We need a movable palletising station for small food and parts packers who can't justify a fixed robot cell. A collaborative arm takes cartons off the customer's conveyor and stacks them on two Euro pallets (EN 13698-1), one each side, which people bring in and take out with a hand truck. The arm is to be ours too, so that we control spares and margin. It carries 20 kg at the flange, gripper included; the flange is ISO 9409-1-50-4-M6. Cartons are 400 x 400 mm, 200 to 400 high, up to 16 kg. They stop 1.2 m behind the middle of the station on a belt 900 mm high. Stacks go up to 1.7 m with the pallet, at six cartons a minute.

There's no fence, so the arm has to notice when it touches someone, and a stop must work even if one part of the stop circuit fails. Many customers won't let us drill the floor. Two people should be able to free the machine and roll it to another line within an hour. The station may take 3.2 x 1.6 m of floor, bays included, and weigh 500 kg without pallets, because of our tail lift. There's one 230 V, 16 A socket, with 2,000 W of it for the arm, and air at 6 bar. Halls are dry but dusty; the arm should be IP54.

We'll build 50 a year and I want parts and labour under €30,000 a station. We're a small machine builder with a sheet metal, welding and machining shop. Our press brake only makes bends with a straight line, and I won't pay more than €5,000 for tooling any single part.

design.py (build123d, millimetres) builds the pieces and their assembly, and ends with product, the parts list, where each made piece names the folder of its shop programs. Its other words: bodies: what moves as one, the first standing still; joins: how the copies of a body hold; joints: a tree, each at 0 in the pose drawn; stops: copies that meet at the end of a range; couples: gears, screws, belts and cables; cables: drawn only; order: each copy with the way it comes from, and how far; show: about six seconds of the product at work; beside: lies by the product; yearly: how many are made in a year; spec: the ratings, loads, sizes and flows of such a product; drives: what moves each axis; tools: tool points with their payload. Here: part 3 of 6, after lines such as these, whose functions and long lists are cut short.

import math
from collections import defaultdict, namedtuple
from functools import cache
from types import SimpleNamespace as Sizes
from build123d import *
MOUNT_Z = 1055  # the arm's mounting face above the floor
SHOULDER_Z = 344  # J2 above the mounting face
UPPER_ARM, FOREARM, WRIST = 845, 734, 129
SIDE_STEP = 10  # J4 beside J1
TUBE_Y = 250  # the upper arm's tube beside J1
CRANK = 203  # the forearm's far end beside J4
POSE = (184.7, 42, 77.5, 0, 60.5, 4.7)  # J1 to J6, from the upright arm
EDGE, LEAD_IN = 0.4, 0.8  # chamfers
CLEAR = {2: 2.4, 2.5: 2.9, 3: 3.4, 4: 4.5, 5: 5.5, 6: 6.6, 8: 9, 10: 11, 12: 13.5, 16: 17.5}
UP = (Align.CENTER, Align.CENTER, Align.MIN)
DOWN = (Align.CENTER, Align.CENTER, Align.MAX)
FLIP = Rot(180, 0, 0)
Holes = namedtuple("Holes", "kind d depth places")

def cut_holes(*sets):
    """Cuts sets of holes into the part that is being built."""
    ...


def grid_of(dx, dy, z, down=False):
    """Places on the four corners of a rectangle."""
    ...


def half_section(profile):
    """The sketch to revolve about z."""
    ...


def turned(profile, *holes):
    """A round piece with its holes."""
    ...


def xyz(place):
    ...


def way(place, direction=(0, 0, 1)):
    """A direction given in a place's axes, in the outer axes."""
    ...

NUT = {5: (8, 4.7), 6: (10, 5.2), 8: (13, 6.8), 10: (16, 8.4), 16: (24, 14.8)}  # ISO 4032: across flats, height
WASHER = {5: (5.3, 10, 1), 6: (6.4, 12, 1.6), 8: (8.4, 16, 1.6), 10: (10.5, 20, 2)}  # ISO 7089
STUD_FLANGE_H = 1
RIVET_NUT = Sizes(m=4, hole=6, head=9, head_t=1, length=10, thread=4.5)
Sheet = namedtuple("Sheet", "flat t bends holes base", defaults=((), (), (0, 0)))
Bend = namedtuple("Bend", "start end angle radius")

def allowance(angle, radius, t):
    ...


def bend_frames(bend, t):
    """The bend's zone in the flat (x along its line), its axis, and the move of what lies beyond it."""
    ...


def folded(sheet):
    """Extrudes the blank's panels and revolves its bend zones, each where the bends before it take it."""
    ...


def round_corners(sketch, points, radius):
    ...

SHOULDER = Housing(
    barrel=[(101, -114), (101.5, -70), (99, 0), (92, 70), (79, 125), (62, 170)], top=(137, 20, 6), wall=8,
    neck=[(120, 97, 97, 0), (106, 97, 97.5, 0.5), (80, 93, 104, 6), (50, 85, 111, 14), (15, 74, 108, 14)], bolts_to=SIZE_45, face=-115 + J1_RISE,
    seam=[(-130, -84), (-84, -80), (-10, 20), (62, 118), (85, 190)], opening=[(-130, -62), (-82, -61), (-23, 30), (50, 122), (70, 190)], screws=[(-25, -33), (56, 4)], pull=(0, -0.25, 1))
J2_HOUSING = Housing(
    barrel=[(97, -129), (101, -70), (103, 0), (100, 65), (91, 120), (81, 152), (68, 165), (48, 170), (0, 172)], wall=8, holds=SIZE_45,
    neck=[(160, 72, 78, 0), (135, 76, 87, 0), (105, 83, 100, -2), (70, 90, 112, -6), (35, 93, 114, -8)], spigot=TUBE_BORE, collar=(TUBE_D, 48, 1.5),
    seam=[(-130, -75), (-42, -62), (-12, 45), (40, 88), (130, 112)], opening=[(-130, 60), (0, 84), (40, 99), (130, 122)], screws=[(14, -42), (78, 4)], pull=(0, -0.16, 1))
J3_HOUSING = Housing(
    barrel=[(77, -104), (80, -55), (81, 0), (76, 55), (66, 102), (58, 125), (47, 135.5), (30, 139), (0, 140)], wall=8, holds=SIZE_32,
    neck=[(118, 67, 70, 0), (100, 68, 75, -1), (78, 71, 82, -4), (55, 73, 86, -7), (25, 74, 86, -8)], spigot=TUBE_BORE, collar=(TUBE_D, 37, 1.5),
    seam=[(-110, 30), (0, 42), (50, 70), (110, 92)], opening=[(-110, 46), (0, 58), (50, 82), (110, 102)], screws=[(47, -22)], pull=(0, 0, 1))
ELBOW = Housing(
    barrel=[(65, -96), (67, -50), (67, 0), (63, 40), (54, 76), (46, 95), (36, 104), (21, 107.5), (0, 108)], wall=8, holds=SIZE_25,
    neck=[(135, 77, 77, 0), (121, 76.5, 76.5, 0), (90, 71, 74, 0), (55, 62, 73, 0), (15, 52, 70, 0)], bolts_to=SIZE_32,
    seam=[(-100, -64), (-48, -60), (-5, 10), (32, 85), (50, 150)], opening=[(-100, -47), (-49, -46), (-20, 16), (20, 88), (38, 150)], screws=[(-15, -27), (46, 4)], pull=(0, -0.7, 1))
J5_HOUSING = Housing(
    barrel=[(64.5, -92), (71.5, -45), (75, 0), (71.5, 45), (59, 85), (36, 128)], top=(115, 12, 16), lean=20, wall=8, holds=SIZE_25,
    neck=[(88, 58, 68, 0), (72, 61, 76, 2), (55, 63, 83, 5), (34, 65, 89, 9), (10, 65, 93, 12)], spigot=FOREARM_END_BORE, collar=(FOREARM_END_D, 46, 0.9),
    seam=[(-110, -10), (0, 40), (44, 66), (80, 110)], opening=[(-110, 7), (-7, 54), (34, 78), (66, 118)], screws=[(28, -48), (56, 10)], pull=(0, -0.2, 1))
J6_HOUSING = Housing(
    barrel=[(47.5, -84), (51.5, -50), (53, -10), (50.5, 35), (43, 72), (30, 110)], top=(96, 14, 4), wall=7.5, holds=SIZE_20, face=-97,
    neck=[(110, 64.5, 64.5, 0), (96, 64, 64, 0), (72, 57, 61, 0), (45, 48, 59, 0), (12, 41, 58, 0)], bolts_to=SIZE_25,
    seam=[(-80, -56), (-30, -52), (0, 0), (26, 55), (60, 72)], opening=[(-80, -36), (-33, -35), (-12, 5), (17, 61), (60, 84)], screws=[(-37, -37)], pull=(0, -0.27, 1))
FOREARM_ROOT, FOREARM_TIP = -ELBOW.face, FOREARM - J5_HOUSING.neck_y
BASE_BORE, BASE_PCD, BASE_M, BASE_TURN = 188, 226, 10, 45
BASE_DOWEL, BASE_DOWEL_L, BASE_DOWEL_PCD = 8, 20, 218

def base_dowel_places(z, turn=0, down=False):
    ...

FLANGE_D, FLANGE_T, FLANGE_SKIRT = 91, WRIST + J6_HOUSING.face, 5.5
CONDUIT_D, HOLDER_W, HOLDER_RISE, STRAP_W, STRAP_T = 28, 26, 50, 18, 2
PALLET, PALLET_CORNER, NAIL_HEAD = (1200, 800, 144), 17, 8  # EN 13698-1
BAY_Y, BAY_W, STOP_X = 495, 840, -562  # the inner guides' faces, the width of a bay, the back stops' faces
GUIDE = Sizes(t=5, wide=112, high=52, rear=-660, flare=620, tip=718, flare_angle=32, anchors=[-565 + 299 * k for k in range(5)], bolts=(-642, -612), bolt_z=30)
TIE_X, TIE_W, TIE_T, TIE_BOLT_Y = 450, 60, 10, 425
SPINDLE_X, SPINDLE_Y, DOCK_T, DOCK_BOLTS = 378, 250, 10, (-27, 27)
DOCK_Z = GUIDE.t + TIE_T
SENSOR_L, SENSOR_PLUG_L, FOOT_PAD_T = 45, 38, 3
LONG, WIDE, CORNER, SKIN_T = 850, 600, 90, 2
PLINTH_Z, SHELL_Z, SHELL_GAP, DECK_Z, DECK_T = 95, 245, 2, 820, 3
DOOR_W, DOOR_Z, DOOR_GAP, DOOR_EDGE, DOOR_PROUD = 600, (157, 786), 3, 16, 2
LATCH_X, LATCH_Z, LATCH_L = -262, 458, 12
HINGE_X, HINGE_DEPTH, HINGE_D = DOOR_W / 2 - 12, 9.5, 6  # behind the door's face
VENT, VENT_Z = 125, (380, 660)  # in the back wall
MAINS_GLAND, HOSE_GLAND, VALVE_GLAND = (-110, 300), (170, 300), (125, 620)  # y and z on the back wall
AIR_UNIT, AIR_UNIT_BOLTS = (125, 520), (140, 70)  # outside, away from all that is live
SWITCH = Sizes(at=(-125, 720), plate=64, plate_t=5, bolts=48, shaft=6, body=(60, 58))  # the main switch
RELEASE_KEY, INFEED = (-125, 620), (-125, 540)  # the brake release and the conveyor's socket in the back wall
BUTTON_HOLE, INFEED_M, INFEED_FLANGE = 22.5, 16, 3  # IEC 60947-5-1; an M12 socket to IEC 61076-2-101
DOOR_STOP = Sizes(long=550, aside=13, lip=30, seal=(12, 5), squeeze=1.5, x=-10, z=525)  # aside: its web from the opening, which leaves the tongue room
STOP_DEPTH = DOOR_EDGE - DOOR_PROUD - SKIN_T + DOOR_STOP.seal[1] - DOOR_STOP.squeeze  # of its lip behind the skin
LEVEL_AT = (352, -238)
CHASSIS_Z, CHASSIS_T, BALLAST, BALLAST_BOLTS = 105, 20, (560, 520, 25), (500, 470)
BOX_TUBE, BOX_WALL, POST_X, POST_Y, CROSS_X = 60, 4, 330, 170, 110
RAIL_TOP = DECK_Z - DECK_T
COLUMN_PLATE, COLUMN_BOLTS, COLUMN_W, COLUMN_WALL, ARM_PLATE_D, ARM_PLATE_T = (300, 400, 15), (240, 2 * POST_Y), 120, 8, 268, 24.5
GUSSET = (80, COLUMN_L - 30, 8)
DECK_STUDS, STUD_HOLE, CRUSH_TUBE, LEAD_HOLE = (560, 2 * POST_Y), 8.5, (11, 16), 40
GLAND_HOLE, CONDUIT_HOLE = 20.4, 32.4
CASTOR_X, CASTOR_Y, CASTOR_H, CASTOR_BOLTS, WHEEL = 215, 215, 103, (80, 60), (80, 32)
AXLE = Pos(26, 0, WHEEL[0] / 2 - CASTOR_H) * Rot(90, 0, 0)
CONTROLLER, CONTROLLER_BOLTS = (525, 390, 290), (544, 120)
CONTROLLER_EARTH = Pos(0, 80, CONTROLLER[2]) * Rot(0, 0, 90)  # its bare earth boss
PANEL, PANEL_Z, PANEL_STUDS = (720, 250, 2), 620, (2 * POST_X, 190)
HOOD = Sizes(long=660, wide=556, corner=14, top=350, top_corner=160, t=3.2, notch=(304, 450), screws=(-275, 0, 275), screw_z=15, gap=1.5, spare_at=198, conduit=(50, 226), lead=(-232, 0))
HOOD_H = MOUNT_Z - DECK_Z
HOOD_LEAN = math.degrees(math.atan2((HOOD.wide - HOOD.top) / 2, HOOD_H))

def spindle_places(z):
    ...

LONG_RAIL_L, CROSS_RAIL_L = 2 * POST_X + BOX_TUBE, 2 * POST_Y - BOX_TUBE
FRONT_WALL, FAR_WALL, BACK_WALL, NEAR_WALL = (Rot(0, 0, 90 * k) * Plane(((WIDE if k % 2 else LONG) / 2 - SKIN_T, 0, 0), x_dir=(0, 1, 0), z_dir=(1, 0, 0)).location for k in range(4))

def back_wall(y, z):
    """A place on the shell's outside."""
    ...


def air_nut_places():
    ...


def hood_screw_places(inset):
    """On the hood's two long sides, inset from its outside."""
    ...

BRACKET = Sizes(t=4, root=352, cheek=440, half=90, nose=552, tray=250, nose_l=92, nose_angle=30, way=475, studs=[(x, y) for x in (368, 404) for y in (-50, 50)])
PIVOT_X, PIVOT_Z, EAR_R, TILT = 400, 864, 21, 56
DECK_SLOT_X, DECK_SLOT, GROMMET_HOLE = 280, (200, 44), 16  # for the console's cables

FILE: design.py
DECK_WAYS, CHASSIS_WAYS = ((-70, 7), (0, 6), (70, 6)), ((-8, 5), (8, 5))  # y and diameter of each cable in an entry plate
TAB_INSET = HOOD.t + RIVET_NUT.head_t


def deck_sheet():
    """Six tabs are bent up to the hood's slope and take the rivet nuts for its screws."""
    t, angle = DECK_T, 90 - HOOD_LEAN
    bend, lean = allowance(angle, t, t), math.radians(HOOD_LEAN)
    root = HOOD.wide / 2 - TAB_INSET / math.cos(lean) + t * math.tan(math.radians(angle / 2)) - 0.03
    with BuildSketch() as flat:
        RectangleRounded(LONG, WIDE, CORNER)
        RectangleRounded(COLUMN_PLATE[0] + 6, COLUMN_PLATE[1] + 6, 18, mode=Mode.SUBTRACT)
        for side in (-1, 1):
            with Locations(*[(x, side * (root - 14)) for x in HOOD.screws]):
                Rectangle(32, 32, mode=Mode.SUBTRACT)
            with Locations(*[(x, side * (root - 10)) for x in HOOD.screws]):
                Rectangle(24, 30)
        with GridLocations(*DECK_STUDS, 2, 2):
            Circle(STUD_HOLE / 2, mode=Mode.SUBTRACT)
        for at, d in ((HOOD.lead, GLAND_HOLE), (HOOD.conduit, CONDUIT_HOLE)):
            with Locations(at):
                Circle(d / 2, mode=Mode.SUBTRACT)
        with Locations((DECK_SLOT_X, 0)):
            SlotOverall(*DECK_SLOT, rotation=90, mode=Mode.SUBTRACT)
    bends = [Bend(*[(x + 13, side * (root - bend / 2)), (x - 13, side * (root - bend / 2))][::side], angle, t) for side in (-1, 1) for x in HOOD.screws]
    holes = [Holes("drill", RIVET_NUT.hole, t + 0.3, [Pos(0, 0, t) * at for at in hood_screw_places(TAB_INSET)])]
    return Sheet(flat.face(), t, bends, holes, (380, 0))


def make_deck():
    return folded(deck_sheet())


@cache
def hood_body(inset, below):
    """Square below and nearly round above."""
    h, top = HOOD, HOOD_H - inset
    with BuildPart() as body:
        for z in (-below, top):
            f = z / HOOD_H
            long, wide = (foot + (h.top - foot) * f - 2 * inset * math.hypot(1, (foot - h.top) / 2 / HOOD_H) for foot in (h.long, h.wide))
            with BuildSketch(Plane.XY.offset(z)):
                RectangleRounded(long, wide, h.corner + (h.top_corner - h.corner) * f - 0.5 * inset)
        loft(ruled=True)
        fillet(body.faces().sort_by(Axis.Z)[-1].edges(), 12 - inset)
    return body.part


def hood_holes():
    """Its screws have room for the forming's scatter; four spare holes lie in its front."""
    front = Pos(HOOD.long / 2, 0, 0) * Rot(0, math.degrees(math.atan2(HOOD_H, (HOOD.long - HOOD.top) / 2)), 0) * Pos(-HOOD.spare_at, 0, 0)
    return [Holes("drill", CLEAR[5], HOOD.t + 0.5, hood_screw_places(0)), Holes("drill", CLEAR[4], HOOD.t + 0.5, [front * at for at in grid_of(VESA, VESA, 0)])]


def hood_ways():
    """For the conduit and the robot cable."""
    return [Holes("drill", CONDUIT_D + 8, 112, [Pos(*HOOD.conduit, 175)]), Holes("drill", 30, 60, [Pos(*HOOD.lead, 175)])]


def make_hood():
    """Vacuum formed, as the shop can't fold a square-to-round in steel"""
    with BuildPart() as hood:
        add(hood_body(0, -HOOD.gap))
        add(hood_body(HOOD.t, 1), mode=Mode.SUBTRACT)
        with BuildSketch():
            Circle(ARM_PLATE_D / 2 + 1)
            with Locations((HOOD.notch[0] + 30, 0)):
                RectangleRounded(60, HOOD.notch[1], 8)
        extrude(amount=HOOD_H, mode=Mode.SUBTRACT)
        cut_holes(*hood_holes(), *hood_ways())
    return hood.part


def door_sheet():
    """A tray about its middle; its outer face is the blank's underside."""
    t, bend, latch = SKIN_T, allowance(90, SKIN_T, SKIN_T), LATCH_Z - sum(DOOR_Z) / 2
    a, b, leg = DOOR_W / 2 - 2 * t, (DOOR_Z[1] - DOOR_Z[0]) / 2 - 2 * t, bend + DOOR_EDGE - 2 * t
    with BuildSketch() as flat:
        Rectangle(2 * (a + leg), 2 * b - 3)
        Rectangle(2 * a - 3, 2 * (b + leg))
        with Locations((-LATCH_X, latch)):
            Circle(11.2, mode=Mode.SUBTRACT)
        with Locations((a + leg / 2, latch)):
            Rectangle(leg + 1, 110, mode=Mode.SUBTRACT)  # the tongue's way
    x, y = a + bend / 2, b + bend / 2
    bends = [Bend((x, b), (x, latch + 50), 90, t), Bend((x, latch - 50), (x, -b), 90, t), Bend((-x, -b), (-x, b), 90, t), Bend((-a, y), (a, y), 90, t), Bend((a, -y), (-a, -y), 90, t)]
    return Sheet(flat.face(), t, bends, [Holes("drill", HINGE_D + 0.3, t, [Pos(-HINGE_X, side * (b + 2 * t), HINGE_DEPTH) * Rot(-90 * side, 0, 0) for side in (-1, 1)])])


def make_door():
    return folded(door_sheet())


def door_stop_sheet():
    """An angle along x. The lip is the flat, and its top carries the seal; the web folds up at y = 0 and is welded to the skin by its edge."""
    s, t, bend = DOOR_STOP, SKIN_T, allowance(90, SKIN_T, SKIN_T)
    edge = bend + STOP_DEPTH - 2 * t
    with BuildSketch() as flat:
        Polygon((-s.long / 2, -s.lip), (s.long / 2, -s.lip), (s.long / 2, edge), (-s.long / 2, edge), align=None)
        round_corners(flat, [(side * s.long / 2, -s.lip) for side in (-1, 1)], 4)
    return Sheet(flat.face(), t, [Bend((-s.long / 2 - 1, bend / 2 - t), (s.long / 2 + 1, bend / 2 - t), 90, t)], base=(0, -s.lip / 2))

def make_door_stop():
    return folded(door_stop_sheet())


def make_door_seal():
    """As it comes; the door's edge presses into it."""
    with BuildPart() as seal:
        with Locations((0, -DOOR_STOP.aside - DOOR_GAP - SKIN_T / 2, SKIN_T)):
            Box(DOOR_STOP.long - 4, *DOOR_STOP.seal, align=UP)
    return seal.part


def make_door_pivot():
    """A concealed pivot about its axis: the block is welded inside the skin. The door stands on a washer, and its upper gap takes up the frame's scatter"""
    with BuildPart() as pivot:
        with Locations((0, DOOR_PROUD + SKIN_T - HINGE_DEPTH, 0)):
            Box(24, 14, 10, align=(Align.CENTER, Align.MIN, Align.MAX))
        revolve(half_section([(0, 0), (HINGE_D, 0), (HINGE_D, DOOR_GAP + 8, 1), (0, DOOR_GAP + 8)]), Axis.Z)
    return pivot.part


def make_latch_body():
    """z points into the cabinet from the door's face."""
    with BuildPart() as body:
        with BuildSketch():
            SlotOverall(126, 30, rotation=90)
        extrude(amount=-10)
        chamfer(body.faces().sort_by(Axis.Z)[0].edges(), 3)
        Cylinder(11, LATCH_L, align=UP)
        Hole(5.05)
    return body.part


def make_latch_lever():
    """The grip with its lock cylinder, and the shaft whose square end turns the tongue."""
    with BuildPart() as lever:
        with BuildSketch(Plane.XY.offset(-10.1)):
            with Locations((0, -14)):
                SlotOverall(78, 15, rotation=90)
        extrude(amount=-8)
        with Locations(barrel := Pos(0, -44, -18.1)):
            Cylinder(6, 2, align=DOWN)
        with Locations(barrel * Pos(0, 0, -2)):
            Box(1.5, 7, 2, align=UP, mode=Mode.SUBTRACT)
        with Locations((0, 0, -10.1)):
            Cylinder(5, LATCH_L + 10.2, align=UP)
        with Locations((0, 0, LATCH_L)):
            Box(7, 7, 3, align=UP)
        cut_holes(Holes("drill", 4, 10, [Pos(0, 0, LATCH_L + 3)]))
    return lever.part


def make_latch_tongue():
    """Cranked forward, to turn behind the shell; the ramps on its nose draw the door onto its seal."""
    back, nose = LATCH_L + 0.1, DOOR_PROUD + SKIN_T + 0.1
    with BuildPart() as tongue:
        with BuildSketch(Plane.XZ):
            Polygon((-9, back), (18, back), (26, nose), (50, nose), (50, nose + 3), (27.2, nose + 3), (19.2, back + 3), (-9, back + 3), align=None)
        extrude(amount=9, both=True)
        with BuildSketch(Plane.YZ.offset(30)):
            Polygon((3, nose), (9, nose), (9, nose + 2), align=None)
            mirror(about=Plane.YZ)
        extrude(amount=20, mode=Mode.SUBTRACT)
        Box(7.1, 7.1, 40, mode=Mode.SUBTRACT)
    return tongue.part


def make_spirit_level():
    """A bull's eye, by which the feet are set."""
    return turned([(0, 0), (28, 0), (28, 8, 1), (22, 8), (20, 9), (0, 9.5)])


def make_castor_plate():
    """Its top lies on z = 0; the kingpin holds the fork."""
    with BuildPart() as plate:
        with BuildSketch():
            RectangleRounded(100, 85, 8)
        extrude(amount=-3)
        revolve(half_section([(0, -3), (20, -3), (20, -13), (30, -13), (30, -16), (0, -16)]), Axis.Z)
        cut_holes(Holes("drill", CLEAR[8], 3, grid_of(*CASTOR_BOLTS, 0)))
    return plate.part


def make_castor_fork():
    axle = AXLE.position.Z
    with BuildPart() as fork:
        revolve(half_section([(20.1, -3.05), (68, -3.05), (68, -19), (31, -19), (31, -12.95), (20.1, -12.95)]), Axis.Z)
        with BuildSketch(Plane.XZ.offset(WHEEL[1] / 2 + 1), Plane.XZ.offset(-WHEEL[1] / 2 - 4)):
            Polygon((-26, -17), (12, axle - 4), (26, axle - 12), (40, axle - 4), (26, -17), align=None)
        extrude(amount=3)
        with Locations(AXLE):
            Cylinder(6, WHEEL[1] + 18)
    return fork.part


def make_castor_wheel():
    half, hub = WHEEL[1] / 2, WHEEL[1] / 2 + 0.95
    return turned([(12.05, -hub), (22, -hub), (22, -half), (WHEEL[0], -half, 4), (WHEEL[0], half, 4), (22, half), (22, hub), (12.05, hub)])


# ---------------------------------------------------------------- bought for the cabinet
def make_controller():
    long, wide, high = CONTROLLER
    with BuildPart() as case:
        Box(long, wide, high, align=UP)
        fillet(case.edges().filter_by(Axis.Y).group_by(Axis.Z)[-1], 20)
        Box(long + 35, wide - 200, 3, align=UP)
        with Locations(*[(x, -wide / 2, 150) for x in range(-180, 181, 30)]):
            Box(12, 6, 180, mode=Mode.SUBTRACT)
        cut_holes(Holes("drill", CLEAR[6], 3, grid_of(*CONTROLLER_BOLTS, 3)), Holes("drill", 6, 12, [CONTROLLER_EARTH]))
    return case.part


RAIL_L, RAIL_X, RAIL_BOLTS = 500, -30, (-235, 235)  # a 35 mm top-hat rail, EN 60715
PANEL_EARTH, LUG_T, LUG_WIRE = (60, 100), 0.8, (20, 0, 2.5)  # LUG_WIRE: where the wire leaves a ring terminal


def panel_nut_places():
    return [Pos(RAIL_X + x, 0, PANEL[2]) for x in RAIL_BOLTS]


def panel_sheet():
    with BuildSketch() as flat:
        RectangleRounded(*PANEL[:2], 6)
        with GridLocations(*PANEL_STUDS, 2, 2):
            Circle(STUD_HOLE / 2, mode=Mode.SUBTRACT)
        with Locations(PANEL_EARTH):
            Circle(CLEAR[6] / 2, mode=Mode.SUBTRACT)
    return Sheet(flat.face(), PANEL[2], holes=[Holes("drill", RIVET_NUT.hole, PANEL[2], panel_nut_places())])


def make_panel():
    return folded(panel_sheet())


def make_din_rail():
    with BuildPart() as rail:
        with BuildSketch(Plane.YZ):
            Polygon((-13.5, 0), (13.5, 0), (13.5, 6.5), (17.5, 6.5), (17.5, 7.5), (12.5, 7.5), (12.5, 1), (-12.5, 1), (-12.5, 7.5), (-17.5, 7.5), (-17.5, 6.5), (-13.5, 6.5), align=None)
        extrude(amount=RAIL_L / 2, both=True)
        cut_holes(Holes("drill", CLEAR[4], 1, [Pos(x, 0, 1) for x in RAIL_BOLTS]))
    return rail.part


@cache
def make_rail_device(wide, high, deep):
    """A module whose foot hooks round the rail's lips."""
    with BuildPart() as device:
        with Locations((0, 0, 4)):
            Box(wide, high, 0.7 * deep, align=UP)
            Box(wide, 45, deep, align=UP)
            Box(wide, 31, 2.5, align=UP, mode=Mode.SUBTRACT)
        with Locations((0, 0, 7)):
            Box(wide, 35, 1, mode=Mode.SUBTRACT)
    return device.part


def make_air_unit():
    """Shut-off valve, filter regulator and solenoid valve on one bracket."""
    with BuildPart() as unit:
        Box(AIR_UNIT_BOLTS[0] + 16, AIR_UNIT_BOLTS[1] + 16, 2, align=UP)
        Box(AIR_UNIT_BOLTS[0] + 16, 44, 50, align=UP)
        with Locations(Pos(0, -25, 28) * Rot(90, 0, 0)):
            Cylinder(19, 150)
        with Locations((0, 0, 50)):
            Cylinder(20, 14, align=UP)
        cut_holes(Holes("drill", CLEAR[4], 2, grid_of(*AIR_UNIT_BOLTS, 2)))
    return unit.part


def switch_screw_places(z):
    return grid_of(SWITCH.bolts, SWITCH.bolts, z)


def make_switch_body():
    """Behind the wall, whose outside is z = 0."""
    wide, deep = SWITCH.body
    with BuildPart() as body:
        with BuildSketch(Plane.XY.offset(-SKIN_T)):
            RectangleRounded(wide, wide, 4)
        extrude(amount=-deep)
        cut_holes(Holes("drill", 4, 10, switch_screw_places(-SKIN_T)), Holes("drill", SWITCH.shaft + 0.2, 14, [Pos(0, 0, -SKIN_T)]))
    return body.part


def make_switch_plate():
    s = SWITCH
    with BuildPart() as plate:
        with BuildSketch():
            RectangleRounded(s.plate, s.plate, 5)
            Circle(s.shaft / 2 + 0.05, mode=Mode.SUBTRACT)
        extrude(amount=s.plate_t)
        cut_holes(Holes("drill", CLEAR[4], s.plate_t, switch_screw_places(s.plate_t)))
    return plate.part


def make_switch_handle():
    """With the eye for a padlock; the flats by which its shaft turns the switch aren't drawn"""
    s, face = SWITCH, SWITCH.plate_t + 0.05
    with BuildPart() as handle:
        revolve(half_section([(0, -14), (s.shaft, -14, EDGE), (s.shaft, -1.6), (12, -1.6), (12, -0.05), (s.shaft, -0.05), (s.shaft, face), (50, face), (50, face + 8, 2), (0, face + 8)]), Axis.Z)
        with BuildSketch(Plane.XY.offset(face + 8)):
            SlotOverall(46, 12, rotation=90)
        extrude(amount=18)
        cut_holes(Holes("drill", 8, 12, [Pos(6, 12, face + 17) * Rot(0, 90, 0)]))
    return handle.part


@cache
def make_vent(deep):
    """A louvred filter that clips into the wall; the deep one holds a fan."""
    with BuildPart() as vent:
        Box(VENT + 24, VENT + 24, 6, align=UP)
        Box(VENT, VENT, deep, align=DOWN)
        with Locations(*[(0, y, 0) for y in range(-48, 49, 16)]):
            Box(VENT - 16, 8, 2 * deep + 2, mode=Mode.SUBTRACT)
    return vent.part


@cache
def make_grommet(long, wide, t, ways):
    """For a round hole or a slot in a sheet whose face is z = 0; its lip snaps behind the sheet, and each way grips its cable."""
    with BuildPart() as grommet:
        for z, grow, high in ((0, 3, 1.5), (-t, 0, t), (-t - 1.5, 0.7, 1.5)):
            with BuildSketch(Plane.XY.offset(z)):
                SlotOverall(long + 2 * grow, wide + 2 * grow, rotation=90) if long > wide else Circle(wide / 2 + grow)
            extrude(amount=high)
        cut_holes(*(Holes("drill", d, t + 3, [Pos(0, y, 1.5)]) for y, d in ways))
    return grommet.part


def make_infeed_socket():
    """The wall's outside is z = 0."""
    face = INFEED_FLANGE
    return turned([(0, -12), (INFEED_M, -12, 0.5), (INFEED_M, 0), (20, 0), (20, face, EDGE), (12, face), (12, face + 9, 0.6), (0, face + 9)])


def make_key_switch():
    """With its key drawn out."""
    with BuildPart() as switch:
        add(make_button_body(29, 12))
        with Locations((0, 0, 12)):
            Box(1.8, 8, 6, align=DOWN, mode=Mode.SUBTRACT)
    return switch.part


def make_wall_gland():
    return turned([(11, -10), (20, -10, 0.5), (20, 0), (26, 0), (26, 6), (22, 6), (22, 27, 3), (11, 27)])


def make_conduit_gland():
    return turned([(24, -12), (32, -12, 0.5), (32, 0), (37, 0), (37, 30, 2), (CONDUIT_D, 30), (CONDUIT_D, 8), (24, 8)])


def make_ring_terminal():
    """Its wire leaves along x."""
    reach, _, high = LUG_WIRE
    with BuildPart() as lug:
        with BuildSketch():
            Circle(6)
            Rectangle(11, 3.4, align=(Align.MIN, Align.CENTER))
            Circle(3.2, mode=Mode.SUBTRACT)
        extrude(amount=LUG_T)
        with Locations(Pos(reach, 0, high) * Rot(0, 90, 0)):
            Cylinder(2.4, 10.5, align=DOWN)
    return lug.part


@cache
def make_ring_nut(d):
    with BuildPart() as nut:
        with BuildSketch():
            RegularPolygon(d / 2 + 3, 6, major_radius=False)
            Circle(d / 2, mode=Mode.SUBTRACT)
        extrude(amount=-4)
    return nut.part


# ================================================================ console
CARRIER = Sizes(t=4, rise=37, below=26, length=310)  # the plate's back above the pivot; its ends along the slope
SCREEN, SCREEN_AT, SCREEN_HUMP = (206, 322, 28), 31, 44  # along the slope from the pivot
PENDANT, PENDANT_AT, PENDANT_HUMP = (218, 264, 30), 249, 26
VESA = 75  # VESA MIS-D 75, M4
ROSETTE = (8.4, 32, 5)  # one of the two serrated discs that lock the tilt
EAR_Y = BRACKET.half - BRACKET.t - 2 * ROSETTE[2]
PIVOT_BUSH = (8.4, 12, 16)  # it slides in the far cheek, so that the discs' teeth part
HANGER = Sizes(neck=8, head=14, head_t=3, thread=8, play=0.4)  # the buttons by which the pendant hangs in the carrier
POD = Sizes(long=250, wide=84, base=17, top=52, wall=3, screws=(46, 196), buttons=(-78, 78), selector=-36, arch=(100, 56, 35), plug=12, plug_z=24, legend_t=1.5)
POD_PLUG_AT = Pos(-POD.wide / 2, 0, POD.plug_z) * Rot(0, -90, 0)


def bracket_sheet():
    """Two cheeks carry the screens' pivot, and the nose the button pod."""
    b, t = BRACKET, BRACKET.t
    bend, nose = allowance(90, t, t), allowance(b.nose_angle, t, t)
    root = b.half - 2 * t
    pivot = root + bend + PIVOT_Z - DECK_Z - 2 * t
    with BuildSketch() as flat:
        Polygon((b.root, 0), (b.nose + nose + b.nose_l, 0), (b.nose + nose + b.nose_l, b.tray / 2), (b.cheek + 40, b.tray / 2), (b.cheek + 10, root - 2), (b.cheek, root - 2),
                (b.cheek, root + bend + 14), (PIVOT_X + EAR_R, pivot + EAR_R), (b.root, pivot + EAR_R), align=None)
        round_corners(flat, [(PIVOT_X + EAR_R, pivot + EAR_R), (b.root, pivot + EAR_R)], EAR_R)
        round_corners(flat, [(b.nose + nose + b.nose_l, b.tray / 2), (b.cheek + 40, b.tray / 2)], 10)
        with Locations((PIVOT_X, pivot)):
            Circle(CLEAR[8] / 2, mode=Mode.SUBTRACT)
        mirror(about=Plane.XZ)
        with Locations((PIVOT_X, pivot)):
            Circle(PIVOT_BUSH[1] / 2 + 0.15, mode=Mode.SUBTRACT)
        with Locations(*b.studs):
            Circle(STUD_HOLE / 2, mode=Mode.SUBTRACT)
        with Locations((b.way, 0)):
            Circle(GROMMET_HOLE / 2, mode=Mode.SUBTRACT)
        with Locations((b.nose + nose + b.nose_l / 2, 0)):
            with GridLocations(*POD.screws, 2, 2):
                Circle(CLEAR[4] / 2, mode=Mode.SUBTRACT)
            Circle(GROMMET_HOLE / 2, mode=Mode.SUBTRACT)
    y, x = root + bend / 2, b.nose + nose / 2
    return Sheet(flat.face(), t, [Bend((x, b.tray), (x, -b.tray), -b.nose_angle, t), Bend((b.root - 1, y), (b.cheek + 1, y), 90, t), Bend((b.cheek + 1, -y), (b.root - 1, -y), 90, t)], base=(520, 0))


def pod_frame():
    """The middle of the bracket's nose."""
    sheet = bracket_sheet()
    return bend_frames(sheet.bends[0], sheet.t)[2] * Pos(BRACKET.nose + allowance(BRACKET.nose_angle, sheet.t, sheet.t) + BRACKET.nose_l / 2, 0, sheet.t)


def make_bracket():
    return folded(bracket_sheet())


def carrier_sheet():
    """x runs up the slope from the pivot; two ears fold back between the bracket's cheeks, and the pendant hangs in two open slots."""
    c, t, bend = CARRIER, CARRIER.t, allowance(90, CARRIER.t, CARRIER.t)
    root = EAR_Y - 2 * t
    pivot = root + bend + c.rise - t
    with BuildSketch() as flat:
        Polygon((-c.below, 0), (c.length, 0), (c.length, 60), (c.below + 60, root - 2), (c.below, root - 2), (c.below, pivot + 16), (-c.below, pivot + 16), align=None)
        round_corners(flat, [(c.below, pivot + 16), (-c.below, pivot + 16)], 20)
        round_corners(flat, [(c.length, 60)], 10)
        with Locations((0, pivot)):
            Circle(CLEAR[8] / 2, mode=Mode.SUBTRACT)
        mirror(about=Plane.XZ)
        with Locations((SCREEN_AT + 20, 0)):
            with GridLocations(VESA, VESA, 2, 2):
                Circle(CLEAR[4] / 2, mode=Mode.SUBTRACT)
        for y in (-VESA / 2, VESA / 2):
            SlotCenterPoint((c.length, y), (PENDANT_AT - VESA / 2 + HANGER.play / 2, y), HANGER.neck + HANGER.play, mode=Mode.SUBTRACT)
    y = root + bend / 2
    return Sheet(flat.face(), t, [Bend((-c.below - 1, y), (c.below + 1, y), -90, t), Bend((c.below + 1, -y), (-c.below - 1, -y), -90, t)], base=(150, 0))


def make_carrier():
    return folded(carrier_sheet())


def make_hanger_button():
    h, neck = HANGER, CARRIER.t + HANGER.play
    with BuildPart() as button:
        revolve(half_section([(0, -h.thread), (4, -h.thread, EDGE), (4, 0), (h.neck, 0), (h.neck, neck), (h.head, neck, LEAD_IN), (h.head, neck + h.head_t, EDGE), (0, neck + h.head_t)]), Axis.Z)
        with BuildSketch(Plane.XY.offset(neck + h.head_t)):
            RegularPolygon(1.5, 6, major_radius=False)
        extrude(amount=-2.5, mode=Mode.SUBTRACT)
    return button.part


def make_clamping_lever():
    with BuildPart() as lever:
        revolve(half_section([(0, -25), (8, -25, 0.8), (8, 0), (13, 0), (13, 6), (18.5, 6), (18.5, 26, 2), (0, 26)]), Axis.Z)
        with Locations(Pos(0, 0, 18) * Rot(0, 75, 0)):
            Cone(6, 5, 64, align=UP)
    return lever.part


def display_case(size, hump, hump_size, offset, corner, glass):
    """A flat case over a hump with four VESA threads; x runs up the slope."""
    with BuildPart() as case:
        with BuildSketch(Plane.XY.offset(hump)):
            RectangleRounded(*size[:2], corner)
        extrude(amount=size[2])
        chamfer(case.faces().sort_by(Axis.Z)[0].edges(), 8)
        with Locations((offset, 0, 0)):
            Box(*hump_size, hump, align=UP)
        with BuildSketch(Plane.XY.offset(hump + size[2])):
            RectangleRounded(size[0] - 2 * glass, size[1] - 2 * glass, corner - glass)
        extrude(amount=-2, mode=Mode.SUBTRACT)
        cut_holes(Holes("drill", 4, 10, [Pos(offset, 0, 0) * at for at in grid_of(VESA, VESA, 0, True)]))
    return case.part


def display_face(size, corner, glass, window, offset):
    """The dark front, round its lit window."""
    with BuildPart() as front:
        with BuildSketch():
            RectangleRounded(size[0] - 2 * glass, size[1] - 2 * glass, corner - glass)
        extrude(amount=2.5)
        with Locations((offset, 0, 2.5)):
            Box(window[0] + 2.5, window[1] + 2.5, 1, align=DOWN, mode=Mode.SUBTRACT)
    return front.part


SCREEN_WINDOW, PENDANT_WINDOW, PENDANT_WINDOW_AT = (174, 290), (146, 222), -18


def make_screen_case():
    return display_case(SCREEN, SCREEN_HUMP, (110, 150), 20, 10, 2)


def make_screen_front():
    return display_face(SCREEN, 10, 2, SCREEN_WINDOW, 0)


def make_pendant_case():
    return display_case(PENDANT, PENDANT_HUMP, (150, 230), 0, 22, 3)


def make_pendant_front():
    return display_face(PENDANT, 22, 3, PENDANT_WINDOW, PENDANT_WINDOW_AT)


@cache
def make_display_glass(window):
    with BuildPart() as glass:
        Box(*window, 0.8, align=UP)
    return glass.part


def pod_body(inset=0.0):
    """Its long sides and its ends are bevelled alike, at the foot and at the top."""
    p = POD
    with BuildPart() as body:
        for z, less in ((0, 8), (p.base, 0), (p.top - 14, 0), (p.top, 16)):
            with BuildSketch(Plane.XY.offset(min(max(z, inset), p.top - inset))):
                RectangleRounded(p.wide - less - 2 * inset, p.long - less - 2 * inset, 10 - inset)
        loft(ruled=True)
    return body.part


def pod_split(gap):
    """Below the seam between the pod's halves, which arches up at its ends and in the middle of its back."""
    with BuildPart() as lower:
        with BuildSketch(Plane.XZ):
            with Locations((0, gap)):
                Rectangle(POD.wide + 10, 2 * POD.base)
            with Locations((0, POD.base - 16)):
                Circle(31 + gap)
        extrude(amount=POD.long, both=True)
        foot, crown, high = POD.arch
        with BuildSketch(Plane.YZ.offset(-POD.wide / 2)):
            Polygon((-foot / 2, POD.base + gap), (foot / 2, POD.base + gap), (crown / 2, high + gap), (-crown / 2, high + gap), align=None)
        extrude(amount=2 * POD.wall, both=True)
    return lower.part


def pod_screw_places(z):
    return grid_of(*POD.screws, z, True)


def make_pod_base():
    with BuildPart() as base:
        add(pod_body())
        add(pod_body(POD.wall), mode=Mode.SUBTRACT)
        add(pod_split(0), mode=Mode.INTERSECT)
        cut_holes(Holes("drill", CLEAR[4], POD.wall, pod_screw_places(0)), Holes("drill", GROMMET_HOLE + 3, POD.wall, [FLIP]), Holes("drill", POD.plug, POD.wall + 0.5, [POD_PLUG_AT]))
    return base.part


def make_pod_top():
    p = POD
    with BuildPart() as top:
        add(pod_body())
        add(pod_body(p.wall), mode=Mode.SUBTRACT)
        add(pod_split(0.3), mode=Mode.SUBTRACT)
        with Locations(*grid_of(*p.screws, p.wall)):
            Cylinder(5.5, p.top - 2 * p.wall + 1, align=UP)
        cut_holes(Holes("drill", 5, 8, pod_screw_places(p.wall)), Holes("drill", 4, 12, pod_screw_places(p.wall)),
                  Holes("drill", BUTTON_HOLE, p.wall, [Pos(0, y, p.top) for y in (0, *p.buttons, p.selector)]))  # IEC 60947-5-1
    return top.part


def make_legend_holder():
    """Under a push button's bezel; its label's frame lies toward -x."""
    with BuildPart() as holder:
        with BuildSketch():
            with Locations((-8, 0)):
                RectangleRounded(46, 30, 3)
            Circle(11.15, mode=Mode.SUBTRACT)
        extrude(amount=POD.legend_t)
        with Locations((-22.5, 0, POD.legend_t)):
            Box(13, 26, 0.6, align=DOWN, mode=Mode.SUBTRACT)
    return holder.part


@cache
def make_button_body(bezel, high):
    return turned([(0, -34), (20, -34, 1), (20, -14), (22, -14), (22, 0), (bezel, 0), (bezel, high, 0.8), (0, high)])


@cache
def make_mushroom(d):
    return turned([(0, 0), (0.7 * d, 0), (0.7 * d, 0.22 * d), (d, 0.3 * d), (0.96 * d, 0.8 * d, 0.08 * d), (0, 0.8 * d)])


# ================================================================ what the station works on
def make_pallet():
    long, wide, high = PALLET
    with BuildPart() as pallet:
        for y, board in ((-350, 100), (0, 145), (350, 100)):
            with Locations((0, y, 0)):
                Box(long, board, 22, align=UP)
            with Locations(*[(x, y, 22) for x in (-527.5, 0, 527.5)]):
                Box(145, board, 78, align=UP)
        with Locations(*[(x, 0, 100) for x in (-527.5, 0, 527.5)]):
            Box(145, wide, 22, align=UP)
        for y, board in ((-327.5, 145), (-163.75, 100), (0, 145), (163.75, 100), (327.5, 145)):
            with Locations((0, y, high)):
                Box(long, board, 22, align=DOWN)
            with BuildSketch(Plane.XY.offset(high)):
                with Locations(*[(x, y) for x in (-527.5, 0, 527.5)]):
                    with PolarLocations(board / 3.5, 3):
                        RegularPolygon(NAIL_HEAD / 2, 8)  # the nails' sunk heads
            extrude(amount=-1.5, mode=Mode.SUBTRACT)
        with Locations(*grid_of(long, wide, 0)):
            with Locations(Rot(0, 0, 45)):
                Box(PALLET_CORNER * math.sqrt(2), PALLET_CORNER * math.sqrt(2), high, align=UP, mode=Mode.SUBTRACT)
    return pallet.part


# ================================================================ layout: where each copy stands, on which body, and in which order it goes in
# Every screw of the arm and the gripper goes in with thread locker, which also seals its hole.
places, bodies, joins, joints, couples, drives, cables = defaultdict(list), defaultdict(list), [], [], [], [], []
orders = [[]]  # the order of assembly, and above it those of the groups that are being built
fasteners = {}
WORLD = Location()
X, Y, Z = Vector(1, 0, 0), Vector(0, 1, 0), Vector(0, 0, 1)


def copies(piece, body, *where):
    names = [f"{piece}-{len(places[piece]) + k + 1}" for k in range(len(where))]
    places[piece] += where
    bodies[body] += names
    return names


def step(names, frame, side, travel):
    orders[-1].append({"put": names, **({"from": way(frame, side), "travel": travel} if orders[-1] else {})})


def put(piece, body, *where, side=Z, travel=60):
    """Places copies, each coming from that side of its own axes."""
    names = copies(piece, body, *where)
    sides = [way(at, side) for at in where]
    if all(s == sides[0] for s in sides):
        step(names, where[0], side, travel)
    else:
        for name, at in zip(names, where):
            step([name], at, side, travel)
    return names if len(names) > 1 else names[0]


def put_unit(parts, side=Z, travel=60):
    """The parts (piece, body, place) of one bought unit, in one step."""
    names = [copies(*part)[0] for part in parts]
    step(names, parts[0][2], side, travel)
    return names


def screws(kind, d, length, body, where, way_out=None):
    """way_out(place): the further moves of a screw that can't leave along its axis."""
    standard = {"Cap": "ISO4762", "Sunk": "ISO10642", "Button": "ISO7380"}[kind]
    fasteners[piece := f"{kind} screw M{d}x{length}"] = {"bought": f"{standard} M{d}x{length}", "finish": "blackened steel" if kind == "Cap" and body != "station" else "zinc steel"}
    if not way_out:
        return put(piece, body, *where, travel=length + 4)
    for name, at in zip(copies(piece, body, *where), where):
        orders[-1].append({"put": [name], "path": [[round(v, 3) for v in move] for move in (Vector(way(at)) * (length + 1), *way_out(at))]})


def lock_nuts(d, body, where, washer=True):
    if washer:
        put(f"Washer M{d}", body, *where, travel=25)
    put(f"Lock nut M{d}", body, *[at_z(at, WASHER[d][2] * washer) for at in where], travel=25)


def weld_studs(d, body, work, where):
    for at in where:
        join("weld", put(f"Weld stud M{d}", body, at, travel=10), work)


def earth_point(body, at, lugs=1):
    """Ring terminals under a lock nut; a second one points the other way."""
    for k in range(lugs):
        put("Ring terminal", body, at_z(at, k * LUG_T) * Rot(0, 0, 180 * k), travel=20)
    lock_nuts(6, body, [at_z(at, lugs * LUG_T)], washer=False)


def earth_screw(at, *way_out):
    """way_out: the further moves of lug and screw, where they can't leave along the screw's axis."""
    orders[-1].append({"put": copies("Ring terminal", "station", at), "path": [[round(v, 3) for v in move] for move in (20 * Vector(way(at)), *way_out)]})
    screws("Button", 6, 10, "station", [at_z(at, LUG_T)], lambda _: way_out)


def o_ring(bore, cord, body, at, side=Z):
    fasteners[piece := f"O-ring {bore}x{cord}"] = {"bought": f"ORING {bore}x{cord}", "material": "rubber NBR"}
    put(piece, body, at, side=side, travel=20)


def begin_group():
    orders.append([])


def end_group(name, frame, side, travel):
    steps = orders.pop()
    orders[-1].append({"group": name, "steps": steps})
    first = all("group" in s for s in orders[-1])
    orders[-1].append({"put": ["@" + name], **({} if first else {"from": way(frame, side), "travel": travel})})


def join(how, first, *others):
    joins.extend([first, other, how] for other in others)


def on(frame, where):
    return [frame * at for at in where]


def at_z(frame, z):
    return frame * Pos(0, 0, z)


def hinge(name, fixed, moving, frame, side=Z, **more):
    joints.append({"name": name, "type": "hinge", "on": fixed, "moves": moving, "at": xyz(frame), "axis": way(frame, side), **more})


# ---------------------------------------------------------------- cabinet
DECK_TOP, CHASSIS_TOP = Pos(0, 0, DECK_Z), CHASSIS_Z + CHASSIS_T
HINGE_AT = Pos(HINGE_X, HINGE_DEPTH - WIDE / 2 - DOOR_PROUD, 0)
PANEL_AT = Plane((0, POST_Y + BOX_TUBE / 2 + PANEL[2], PANEL_Z), x_dir=X, z_dir=-Y).location
# Earth studs, masked when their pieces are coated
FRAME_EARTH = Plane((-POST_X, POST_Y - BOX_TUBE / 2, 742), x_dir=X, z_dir=-Y).location
SHELL_EARTH = Plane((DOOR_W / 2 + 20, SKIN_T - WIDE / 2, 690), x_dir=Z, z_dir=Y).location
DOOR_EARTH = Plane((DOOR_W / 2 - 70, SKIN_T - WIDE / 2 - DOOR_PROUD, 690), x_dir=-Z, z_dir=Y).location
STOP_Y, STOP_OUT = 2 * SKIN_T + STOP_DEPTH - WIDE / 2, DOOR_GAP + DOOR_STOP.aside
SILL_STOP = Plane((DOOR_STOP.x, STOP_Y, DOOR_Z[0] - STOP_OUT), x_dir=-X, z_dir=-Y).location
SHELL_STOPS = [Plane((-DOOR_W / 2 - STOP_OUT, STOP_Y, DOOR_STOP.z), x_dir=Z, z_dir=-Y).location,  # behind the latch's edge
               Plane((DOOR_STOP.x, STOP_Y, DOOR_Z[1] + STOP_OUT), x_dir=X, z_dir=-Y).location]  # and behind the top one
begin_group()
begin_group()  # MAG welded, then coated
chassis = put("Chassis plate", "station", Pos(0, 0, CHASSIS_Z))
posts = put("Post", "station", *grid_of(2 * POST_X, 2 * POST_Y, CHASSIS_TOP))
rail_z = RAIL_TOP - BOX_TUBE / 2
long_rails = put("Long rail", "station", *[Pos(-LONG_RAIL_L / 2, y, rail_z) * Rot(0, 90, 0) for y in (-POST_Y, POST_Y)], side=-X)
cross_rails = put("Cross rail", "station", *[Pos(x, -CROSS_RAIL_L / 2, rail_z) * Rot(-90, 0, 0) for x in (-POST_X, -CROSS_X, CROSS_X, POST_X)], side=-Y, travel=80)
crush_tubes = put("Crush tube", "station", *grid_of(*COLUMN_BOLTS, RAIL_TOP - BOX_TUBE), travel=70)
plinth_ends = put("Plinth end", "station", FRONT_WALL, BACK_WALL, travel=140)
plinth_side, sill = put("Plinth side", "station", FAR_WALL, travel=30), put("Plinth sill", "station", NEAR_WALL, travel=30)
join("weld", chassis, *posts, *plinth_ends, plinth_side, sill)
for panel in (plinth_side, sill):
    join("weld", panel, *plinth_ends)
join("weld", sill, put("Door pivot", "station", at_z(HINGE_AT, DOOR_Z[0] - DOOR_GAP), travel=30), sill_stop := put("Sill stop", "station", SILL_STOP, side=-Z, travel=30))
for k, rail in enumerate(long_rails):
    join("weld", rail, *posts[k::2], *cross_rails, *crush_tubes[k::2])
    weld_studs(6, "station", rail, grid_of(*DECK_STUDS, RAIL_TOP)[k::2])
panel_studs = on(PANEL_AT, grid_of(*PANEL_STUDS, 0, True))
for post, studs in zip(posts[1::2], (panel_studs[:2], panel_studs[2:])):
    weld_studs(6, "station", post, [at_z(at, -PANEL[2]) for at in studs])
weld_studs(6, "station", posts[1], [FRAME_EARTH])
end_group("frame", WORLD, Z, 0)
join("glue", sill_stop, put("Door seal", "station", SILL_STOP, travel=30))
earth_point("station", at_z(FRAME_EARTH, STUD_FLANGE_H))
put("Door washer", "station", at_z(HINGE_AT, DOOR_Z[0] - DOOR_GAP), travel=20)
join("snap", chassis, put("Chassis grommet", "station", Pos(-POST_X, 0, CHASSIS_TOP), travel=30))
for k, at in enumerate(grid_of(2 * CASTOR_X, 2 * CASTOR_Y, CHASSIS_Z), 1):
    fork, wheel = f"castor {k}", f"wheel {k}"
    put_unit([("Castor plate", "station", at), ("Castor fork", fork, at), ("Castor wheel", wheel, at * AXLE)], -Z)
    hinge(fork, "station", fork, at)
    hinge(wheel, fork, wheel, at * AXLE)
    screws("Button", 8, 20, "station", on(at, grid_of(*CASTOR_BOLTS, -3, True)))
for at in spindle_places(0):
    begin_group()
    put("Levelling foot", "station", at)
    put("Dock plate", "station", at * Rot(0, 0, 90 - math.copysign(90, at.position.X)) * Pos(0, 0, DOCK_Z), travel=150)
    put("Nut M16", "station", at_z(at, DOCK_Z + DOCK_T), travel=140)
    put("Nut M16", "station", at_z(at, CHASSIS_Z - NUT[16][1]), travel=80)
    end_group(f"foot {len(places['Levelling foot'])}", at, -Z, 70)
ballast_top = CHASSIS_TOP + 2 * BALLAST[2]
for z in (CHASSIS_TOP, CHASSIS_TOP + BALLAST[2]):
    orders[-1].append({"put": copies("Ballast plate", "station", Pos(0, 0, z)), "path": [[0, 0, 140], [0, -700, 0]]})
screws("Sunk", 12, 70, "station", grid_of(BALLAST_BOLTS[0], 200, ballast_top))
CONTROLLER_AT = Pos(0, 0, ballast_top)
orders[-1].append({"put": copies("Controller", "station", CONTROLLER_AT), "path": [[0, 0, 90], [0, -700, 0]]})
screws("Cap", 6, 12, "station", on(CONTROLLER_AT, grid_of(*CONTROLLER_BOLTS, 3)))
earth_screw(CONTROLLER_AT * CONTROLLER_EARTH)

RAIL_AT, AIR_AT, SWITCH_AT = PANEL_AT * Pos(RAIL_X, 0, PANEL[2] + RIVET_NUT.head_t), at_z(back_wall(*AIR_UNIT), RIVET_NUT.head_t), back_wall(*SWITCH.at)
PANEL_EARTH_AT = PANEL_AT * Pos(*PANEL_EARTH, PANEL[2]) * Rot(0, 0, 180)
RAIL_DEVICES = {"Circuit breaker": (-157, (36, 88, 70)), "Power supply": (-100, (60, 125, 110)), "Safety relay": (-51, (22.5, 100, 105)), "Terminal block": (5, (74, 56, 44)),
                "Bus contactor": (80, (45, 85, 95)), "Signal terminals": (155, (90, 56, 44))}  # x on the rail; width, height, depth
begin_group()
join("crimp", put("Panel plate", "station", PANEL_AT), *put("Rivet nut", "station", *on(PANEL_AT, panel_nut_places()), travel=15))
screws("Button", 6, 12, "station", [at_z(PANEL_EARTH_AT, -PANEL[2]) * FLIP])
earth_point("station", PANEL_EARTH_AT)
din_rail = put("Top-hat rail", "station", RAIL_AT)
screws("Button", 4, 12, "station", [RAIL_AT * Pos(x, 0, 1) for x in RAIL_BOLTS])
for device, (x, _) in reversed(RAIL_DEVICES.items()):
    join("snap", din_rail, put(device, "station", RAIL_AT * Pos(x, 0, 0), travel=30))
end_group("panel", PANEL_AT, -Z, 200)
lock_nuts(6, "station", panel_studs)

begin_group()  # MAG welded, then coated
column_z = RAIL_TOP + COLUMN_PLATE[2]
column_plate = put("Column plate", "station", Pos(0, 0, RAIL_TOP))
column = put("Column", "station", Pos(0, 0, column_z))
gussets = put("Gusset", "station", *[Rot(0, 0, 90 * k) * Pos(COLUMN_W / 2, GUSSET[2] / 2, column_z) * Rot(90, 0, 0) for k in range(4)], side=X)
join("weld", column, column_plate, arm_plate := put("Arm plate", "station", Pos(0, 0, MOUNT_Z - ARM_PLATE_T)), *gussets)
join("weld", column_plate, *gussets)
end_group("column", WORLD, Z, 100)
join("press", arm_plate, *put(f"Dowel {BASE_DOWEL}", "station", *base_dowel_places(MOUNT_Z - BASE_DOWEL_L / 2, BASE_TURN), travel=15))
screws("Cap", 10, 90, "station", grid_of(*COLUMN_BOLTS, column_z))
lock_nuts(10, "station", grid_of(*COLUMN_BOLTS, RAIL_TOP - BOX_TUBE, True))

DOOR_AT = Plane((0, -WIDE / 2 - DOOR_PROUD, sum(DOOR_Z) / 2), x_dir=-X, z_dir=Y).location
LATCH_AT = DOOR_AT * Pos(-LATCH_X, LATCH_Z - sum(DOOR_Z) / 2, 0)
begin_group()
weld_studs(6, "door", put("Door", "door", DOOR_AT), [DOOR_EARTH])
earth_point("door", at_z(DOOR_EARTH, STUD_FLANGE_H))
latch = put_unit([("Latch body", "door", LATCH_AT), ("Latch lever", "latch", LATCH_AT)], -Z)
put("Button nut", "door", at_z(LATCH_AT, SKIN_T) * FLIP, side=-Z, travel=20)
put("Latch tongue", "latch", LATCH_AT, travel=20)
screws("Button", 4, 8, "latch", [at_z(LATCH_AT, LATCH_L + 3.1)])
end_group("door", WORLD, Z, 120)
hinge("door", "station", "door", HINGE_AT, range=[0, 118], after={"latch": 90}, holds_by="hand")
hinge("latch", "door", "latch", LATCH_AT, range=[0, 90], holds_by=latch)
begin_group()
begin_group()  # TIG welded, then coated
back_panel, side_panel, header, front_panel = (put(name, "station", at, travel=140) for name, at in
                                               (("Back panel", BACK_WALL), ("Side panel", FAR_WALL), ("Door header", NEAR_WALL), ("Front panel", FRONT_WALL)))
for panel in (side_panel, header):
    join("weld", panel, back_panel, front_panel)
shell_stops = put("Door stop", "station", *SHELL_STOPS, side=-Z, travel=30)
join("weld", back_panel, shell_stops[0])
join("weld", deck := put("Deck", "station", Pos(0, 0, RAIL_TOP)), back_panel, side_panel, header, front_panel)
join("weld", header, shell_stops[1], put("Door pivot", "station", at_z(HINGE_AT, DOOR_Z[1] + DOOR_GAP) * Rot(0, 180, 0), side=Y))
bracket_studs = [Pos(x, y, DECK_Z) for x, y in BRACKET.studs]
weld_studs(6, "station", deck, bracket_studs)
weld_studs(6, "station", front_panel, [SHELL_EARTH])
end_group("shell", WORLD, Z, 0)
for stop, at in zip(shell_stops, SHELL_STOPS):
    join("glue", stop, put("Door seal", "station", at, travel=30))
earth_point("station", at_z(SHELL_EARTH, STUD_FLANGE_H), 2)

join("crimp", deck, *put("Rivet nut", "station", *on(DECK_TOP, hood_screw_places(TAB_INSET)), travel=15))
for gland, nut, spot in (("Wall gland", "Gland nut", HOOD.lead), ("Conduit gland", "Conduit nut", HOOD.conduit)):
    put(gland, "station", DECK_TOP * Pos(spot), travel=20)
    put(nut, "station", at_z(DECK_TOP * Pos(spot), -DECK_T), side=-Z, travel=20)
join("snap", deck, put("Deck grommet", "station", Pos(DECK_SLOT_X, 0, DECK_Z), travel=15))
join("glue", deck, put("Spirit level", "station", DECK_TOP * Pos(LEVEL_AT), travel=15))
join("clamp", back_panel, put("Filter fan", "station", back_wall(0, VENT_Z[0])), put("Outlet filter", "station", back_wall(0, VENT_Z[1])))
wall_glands = [back_wall(*spot) for spot in (MAINS_GLAND, HOSE_GLAND, VALVE_GLAND)]
put("Wall gland", "station", *wall_glands)
put("Gland nut", "station", *[at_z(at, -SKIN_T) for at in wall_glands], side=-Z, travel=20)
join("crimp", back_panel, *put("Rivet nut", "station", *air_nut_places(), travel=15))
put("Air unit", "station", AIR_AT)
screws("Button", 4, 14, "station", on(AIR_AT, grid_of(*AIR_UNIT_BOLTS, 2)))
put("Main switch", "station", SWITCH_AT, side=-Z, travel=20)
switch = put_unit([("Switch plate", "station", SWITCH_AT), ("Switch handle", "main switch", SWITCH_AT)], travel=30)
screws("Button", 4, 14, "station", on(SWITCH_AT, switch_screw_places(SWITCH.plate_t)))
hinge("main switch", "station", "main switch", SWITCH_AT, range=[0, 90], holds_by=switch)
KEY_AT, INFEED_AT = back_wall(*RELEASE_KEY), back_wall(*INFEED)
for fitting, nut, at in (("Release key", "Button nut", KEY_AT), ("Infeed socket", "Infeed nut", INFEED_AT)):
    put(fitting, "station", at)
    put(nut, "station", at_z(at, -SKIN_T), side=-Z, travel=40)
put("Infeed plug", "station", at_z(INFEED_AT, INFEED_FLANGE), travel=20)
end_group("casing", WORLD, Z, 850)
lock_nuts(6, "station", grid_of(*DECK_STUDS, DECK_Z))
end_group("cabinet", WORLD, Z, 0)

# ---------------------------------------------------------------- floor frame
BAYS = ((-1, "near"), (1, "far"))
begin_group()
put("Tie", "station", Rot(0, 0, 180) * Pos(TIE_X, 0, GUIDE.t))
for side, bay in BAYS:
    begin_group()
    guide = put(f"Inner guide {bay}", "station", Pos(0, side * BAY_Y, 0))
    weld_studs(8, "station", guide, [Pos(x, side * TIE_BOLT_Y, GUIDE.t) for x in (-TIE_X, TIE_X)])
    end_group(f"{bay} guide", WORLD, -Z, 60)
tie_studs = grid_of(2 * TIE_X, 2 * TIE_BOLT_Y, DOCK_Z)
lock_nuts(8, "station", tie_studs[:2])
for side, bay in BAYS:
    stop = Plane((STOP_X, side * (BAY_Y + BAY_W / 2), 0), x_dir=-Y, z_dir=-X).location
    put("Back stop", "station", stop, travel=120)
    put(f"Outer guide {bay}", "station", Pos(0, side * (BAY_Y + BAY_W), 0), side=side * Y)
    for y, out in ((BAY_Y, -side), (BAY_Y + BAY_W, side)):
        bolts = [Plane((x, side * y, GUIDE.bolt_z), z_dir=out * Y).location for x in GUIDE.bolts]
        screws("Button", 8, 20, "station", [at_z(at, GUIDE.t) for at in bolts])
        lock_nuts(8, "station", [at_z(at * FLIP, GUIDE.t) for at in bolts], washer=False)
    put("Pallet sensor", "station", stop * Pos(0, GUIDE.high / 2, 0))
    put("Sensor nut", "station", stop * Pos(0, GUIDE.high / 2, GUIDE.t), travel=70)
    put("Sensor plug", "station", stop * Pos(0, GUIDE.high / 2, SENSOR_L), travel=20)
end_group("floor frame", WORLD, -X, 1300)  # as seen from the cabinet, which rolls into it on its castors; the front tie then closes the dock
orders[-1].append({"put": copies("Tie", "station", Pos(TIE_X, 0, GUIDE.t)), "path": [[130, 0, 0], [0, 0, 60], [300, 0, 0]]})
lock_nuts(8, "station", tie_studs[2:])
dock_bolts = [Pos(x, side * SPINDLE_Y + y, DOCK_Z + DOCK_T) for x in (-TIE_X, TIE_X) for side in (-1, 1) for y in DOCK_BOLTS]
put("Washer M10", "station", *dock_bolts, travel=20)
screws("Cap", 10, 22, "station", [at_z(at, WASHER[10][2]) for at in dock_bolts])

# ---------------------------------------------------------------- hood and console
put("Hood", "station", DECK_TOP, travel=300)
screws("Button", 4, 14, "station", on(DECK_TOP, hood_screw_places(0)))
PIVOT = Pos(PIVOT_X, 0, PIVOT_Z) * Rot(0, TILT, 0) * Rot(0, 0, 180)  # x up the slope, z toward the operator
CARRIER_AT = at_z(PIVOT, CARRIER.rise)
SCREEN_FRAME, PENDANT_FRAME = (CARRIER_AT * Pos(x, 0, CARRIER.t) for x in (SCREEN_AT, PENDANT_AT))
POD_AT = DECK_TOP * pod_frame()
NEAR_EAR, FAR_EAR = (Plane((PIVOT_X, side * EAR_Y, PIVOT_Z), x_dir=-X, z_dir=side * Y).location for side in (-1, 1))
CHEEK = BRACKET.half - EAR_Y  # from an ear to the outside of its cheek
begin_group()
bracket = put("Console bracket", "station", DECK_TOP)
join("weld", bracket, fixed_disc := put("Serrated disc", "station", at_z(NEAR_EAR, ROSETTE[2]), side=-Z, travel=15))
join("snap", bracket, *put("Grommet", "station", DECK_TOP * Pos(BRACKET.way, 0, BRACKET.t), at_z(POD_AT, -BRACKET.t) * FLIP, travel=15))
end_group("bracket", WORLD, Z, 40)
lock_nuts(6, "station", [at_z(at, BRACKET.t) for at in bracket_studs])
begin_group()
carrier = put("Screen carrier", "console", CARRIER_AT)
join("weld", carrier, tilting_disc := put("Serrated disc", "console", NEAR_EAR, travel=15), put("Weld nut", "console", at_z(NEAR_EAR, -CARRIER.t) * FLIP, travel=15))
screen_face, pendant_face = at_z(SCREEN_FRAME, SCREEN_HUMP + SCREEN[2]), at_z(PENDANT_FRAME, PENDANT_HUMP + PENDANT[2])
case, front, glass = put_unit([("Screen case", "console", SCREEN_FRAME), ("Screen front", "console", at_z(screen_face, -2)), ("Screen glass", "console", at_z(screen_face, -0.5))])
join("glue", front, case, glass)
screws("Button", 4, 12, "console", on(SCREEN_FRAME * Pos(20, 0, 0), grid_of(VESA, VESA, -CARRIER.t, True)))
end_group("screen", PIVOT, Z, 100)
put("Clamping lever", "console", at_z(NEAR_EAR, CHEEK), travel=30)
put("Pivot bush", "console", FAR_EAR, travel=20)
screws("Button", 8, 35, "console", [at_z(FAR_EAR, PIVOT_BUSH[2])])
orders[-1].append({"put": copies("Lock nut M8", "console", at_z(FAR_EAR, -CARRIER.t) * FLIP), "path": [[0, -25, 0], [-70, 0, 0], [0, 260, 0]]})
hinge("console", "station", "console", FAR_EAR, range=[-18, 12], holds_by=[fixed_disc, tilting_disc])
begin_group()
case, front, glass, _ = put_unit([("Pendant case", "pendant", PENDANT_FRAME), ("Pendant front", "pendant", at_z(pendant_face, -2)),
                                  ("Pendant glass", "pendant", pendant_face * Pos(PENDANT_WINDOW_AT, 0, -0.5)), ("Pendant stop", "pendant", pendant_face * Pos(86, -92, 0.5))])
join("glue", front, case, glass)
put("Hanger button", "pendant", *on(PENDANT_FRAME, grid_of(VESA, VESA, 0, True)), travel=12)
PENDANT_LIFT = CARRIER.length - PENDANT_AT + VESA / 2 + HANGER.head
end_group("pendant", PENDANT_FRAME, X, PENDANT_LIFT + 60)
joints.append({"name": "pendant", "type": "slide", "on": "console", "moves": "pendant", "at": xyz(PENDANT_FRAME), "axis": way(PENDANT_FRAME, X), "range": [0, PENDANT_LIFT], "comes_out": True})
begin_group()
pod_top = put("Pod top", "station", POD_AT)
join("press", pod_top, *put("Insert M4x6", "station", *on(POD_AT, pod_screw_places(POD.wall)), travel=10))
pod_holes = [POD_AT * Pos(0, y, POD.top) for y in (0, *POD.buttons, POD.selector)]
put_unit([("Stop button body", "station", pod_holes[0]), ("Stop button head", "station", at_z(pod_holes[0], 7))])
put("Legend holder", "station", *pod_holes[1:3], travel=15)
put("Push button", "station", *[at_z(at, POD.legend_t) for at in pod_holes[1:3]])
put("Selector", "station", pod_holes[3])
put("Button nut", "station", *[at_z(at, -POD.wall) for at in pod_holes], side=-Z, travel=40)
join("snap", put("Pod base", "station", POD_AT, side=-Z), put("Pod plug", "station", POD_AT * POD_PLUG_AT, travel=15))
end_group("pod", POD_AT, Z, 60)
screws("Button", 4, 12, "station", on(POD_AT, pod_screw_places(-BRACKET.t)))

# ---------------------------------------------------------------- arm
BASE_AT = Pos(0, 0, MOUNT_Z) * Rot(0, 0, BASE_TURN)
LINK_1 = Pos(0, 0, MOUNT_Z + SHOULDER_Z) * Rot(0, 0, POSE[0])
LINK_2 = LINK_1 * Rot(0, POSE[1], 0)
LINK_3 = LINK_2 * Pos(0, SIDE_STEP, UPPER_ARM) * Rot(0, POSE[2], 0)
LINK_4 = LINK_3 * Rot(0, 0, POSE[3])
LINK_5 = LINK_4 * Pos(0, 0, FOREARM) * Rot(0, POSE[4], 0)
LINK_6 = LINK_5 * Pos(0, 0, WRIST) * Rot(0, 0, POSE[5])
OVER = Rot(0, 180, 0)
HOUSINGS = {SHOULDER: ("Shoulder", "shoulder", LINK_1), J2_HOUSING: ("J2", "upper arm", LINK_2 * Plane((0, TUBE_Y, 0), x_dir=-X, z_dir=Y).location),
            J3_HOUSING: ("J3", "upper arm", LINK_2 * Plane((0, TUBE_Y, UPPER_ARM), x_dir=X, z_dir=Y).location), ELBOW: ("Elbow", "elbow", LINK_3 * OVER),
            J5_HOUSING: ("J5", "forearm", LINK_4 * Plane((0, CRANK, FOREARM), x_dir=X, z_dir=Y).location), J6_HOUSING: ("Wrist", "wrist", LINK_5 * OVER)}
frame_of = lambda h: HOUSINGS[h][2]
seat_of = lambda h: at_z(frame_of(h), h.face)
neck_of = lambda h: frame_of(h) * h.neck_end
HUB_AT, FLANGE_AT = at_z(LINK_4, FOREARM_ROOT) * OVER, at_z(LINK_6, -FLANGE_T) * OVER
# An axis: its cartridge, ratio, where the cartridge's housing and its output stand and on which bodies, the link's frame and axis, range and speed;
# then the gear's N m: nominal (for its listed life at 2000 rpm), largest average, and repeated peak
Drive = namedtuple("Drive", "j ratio case case_body output output_body link axis limit speed nominal average peak")
EFFICIENCY, OVERLOAD = 0.75, 2  # of a gear; a motor's peak over its steady torque
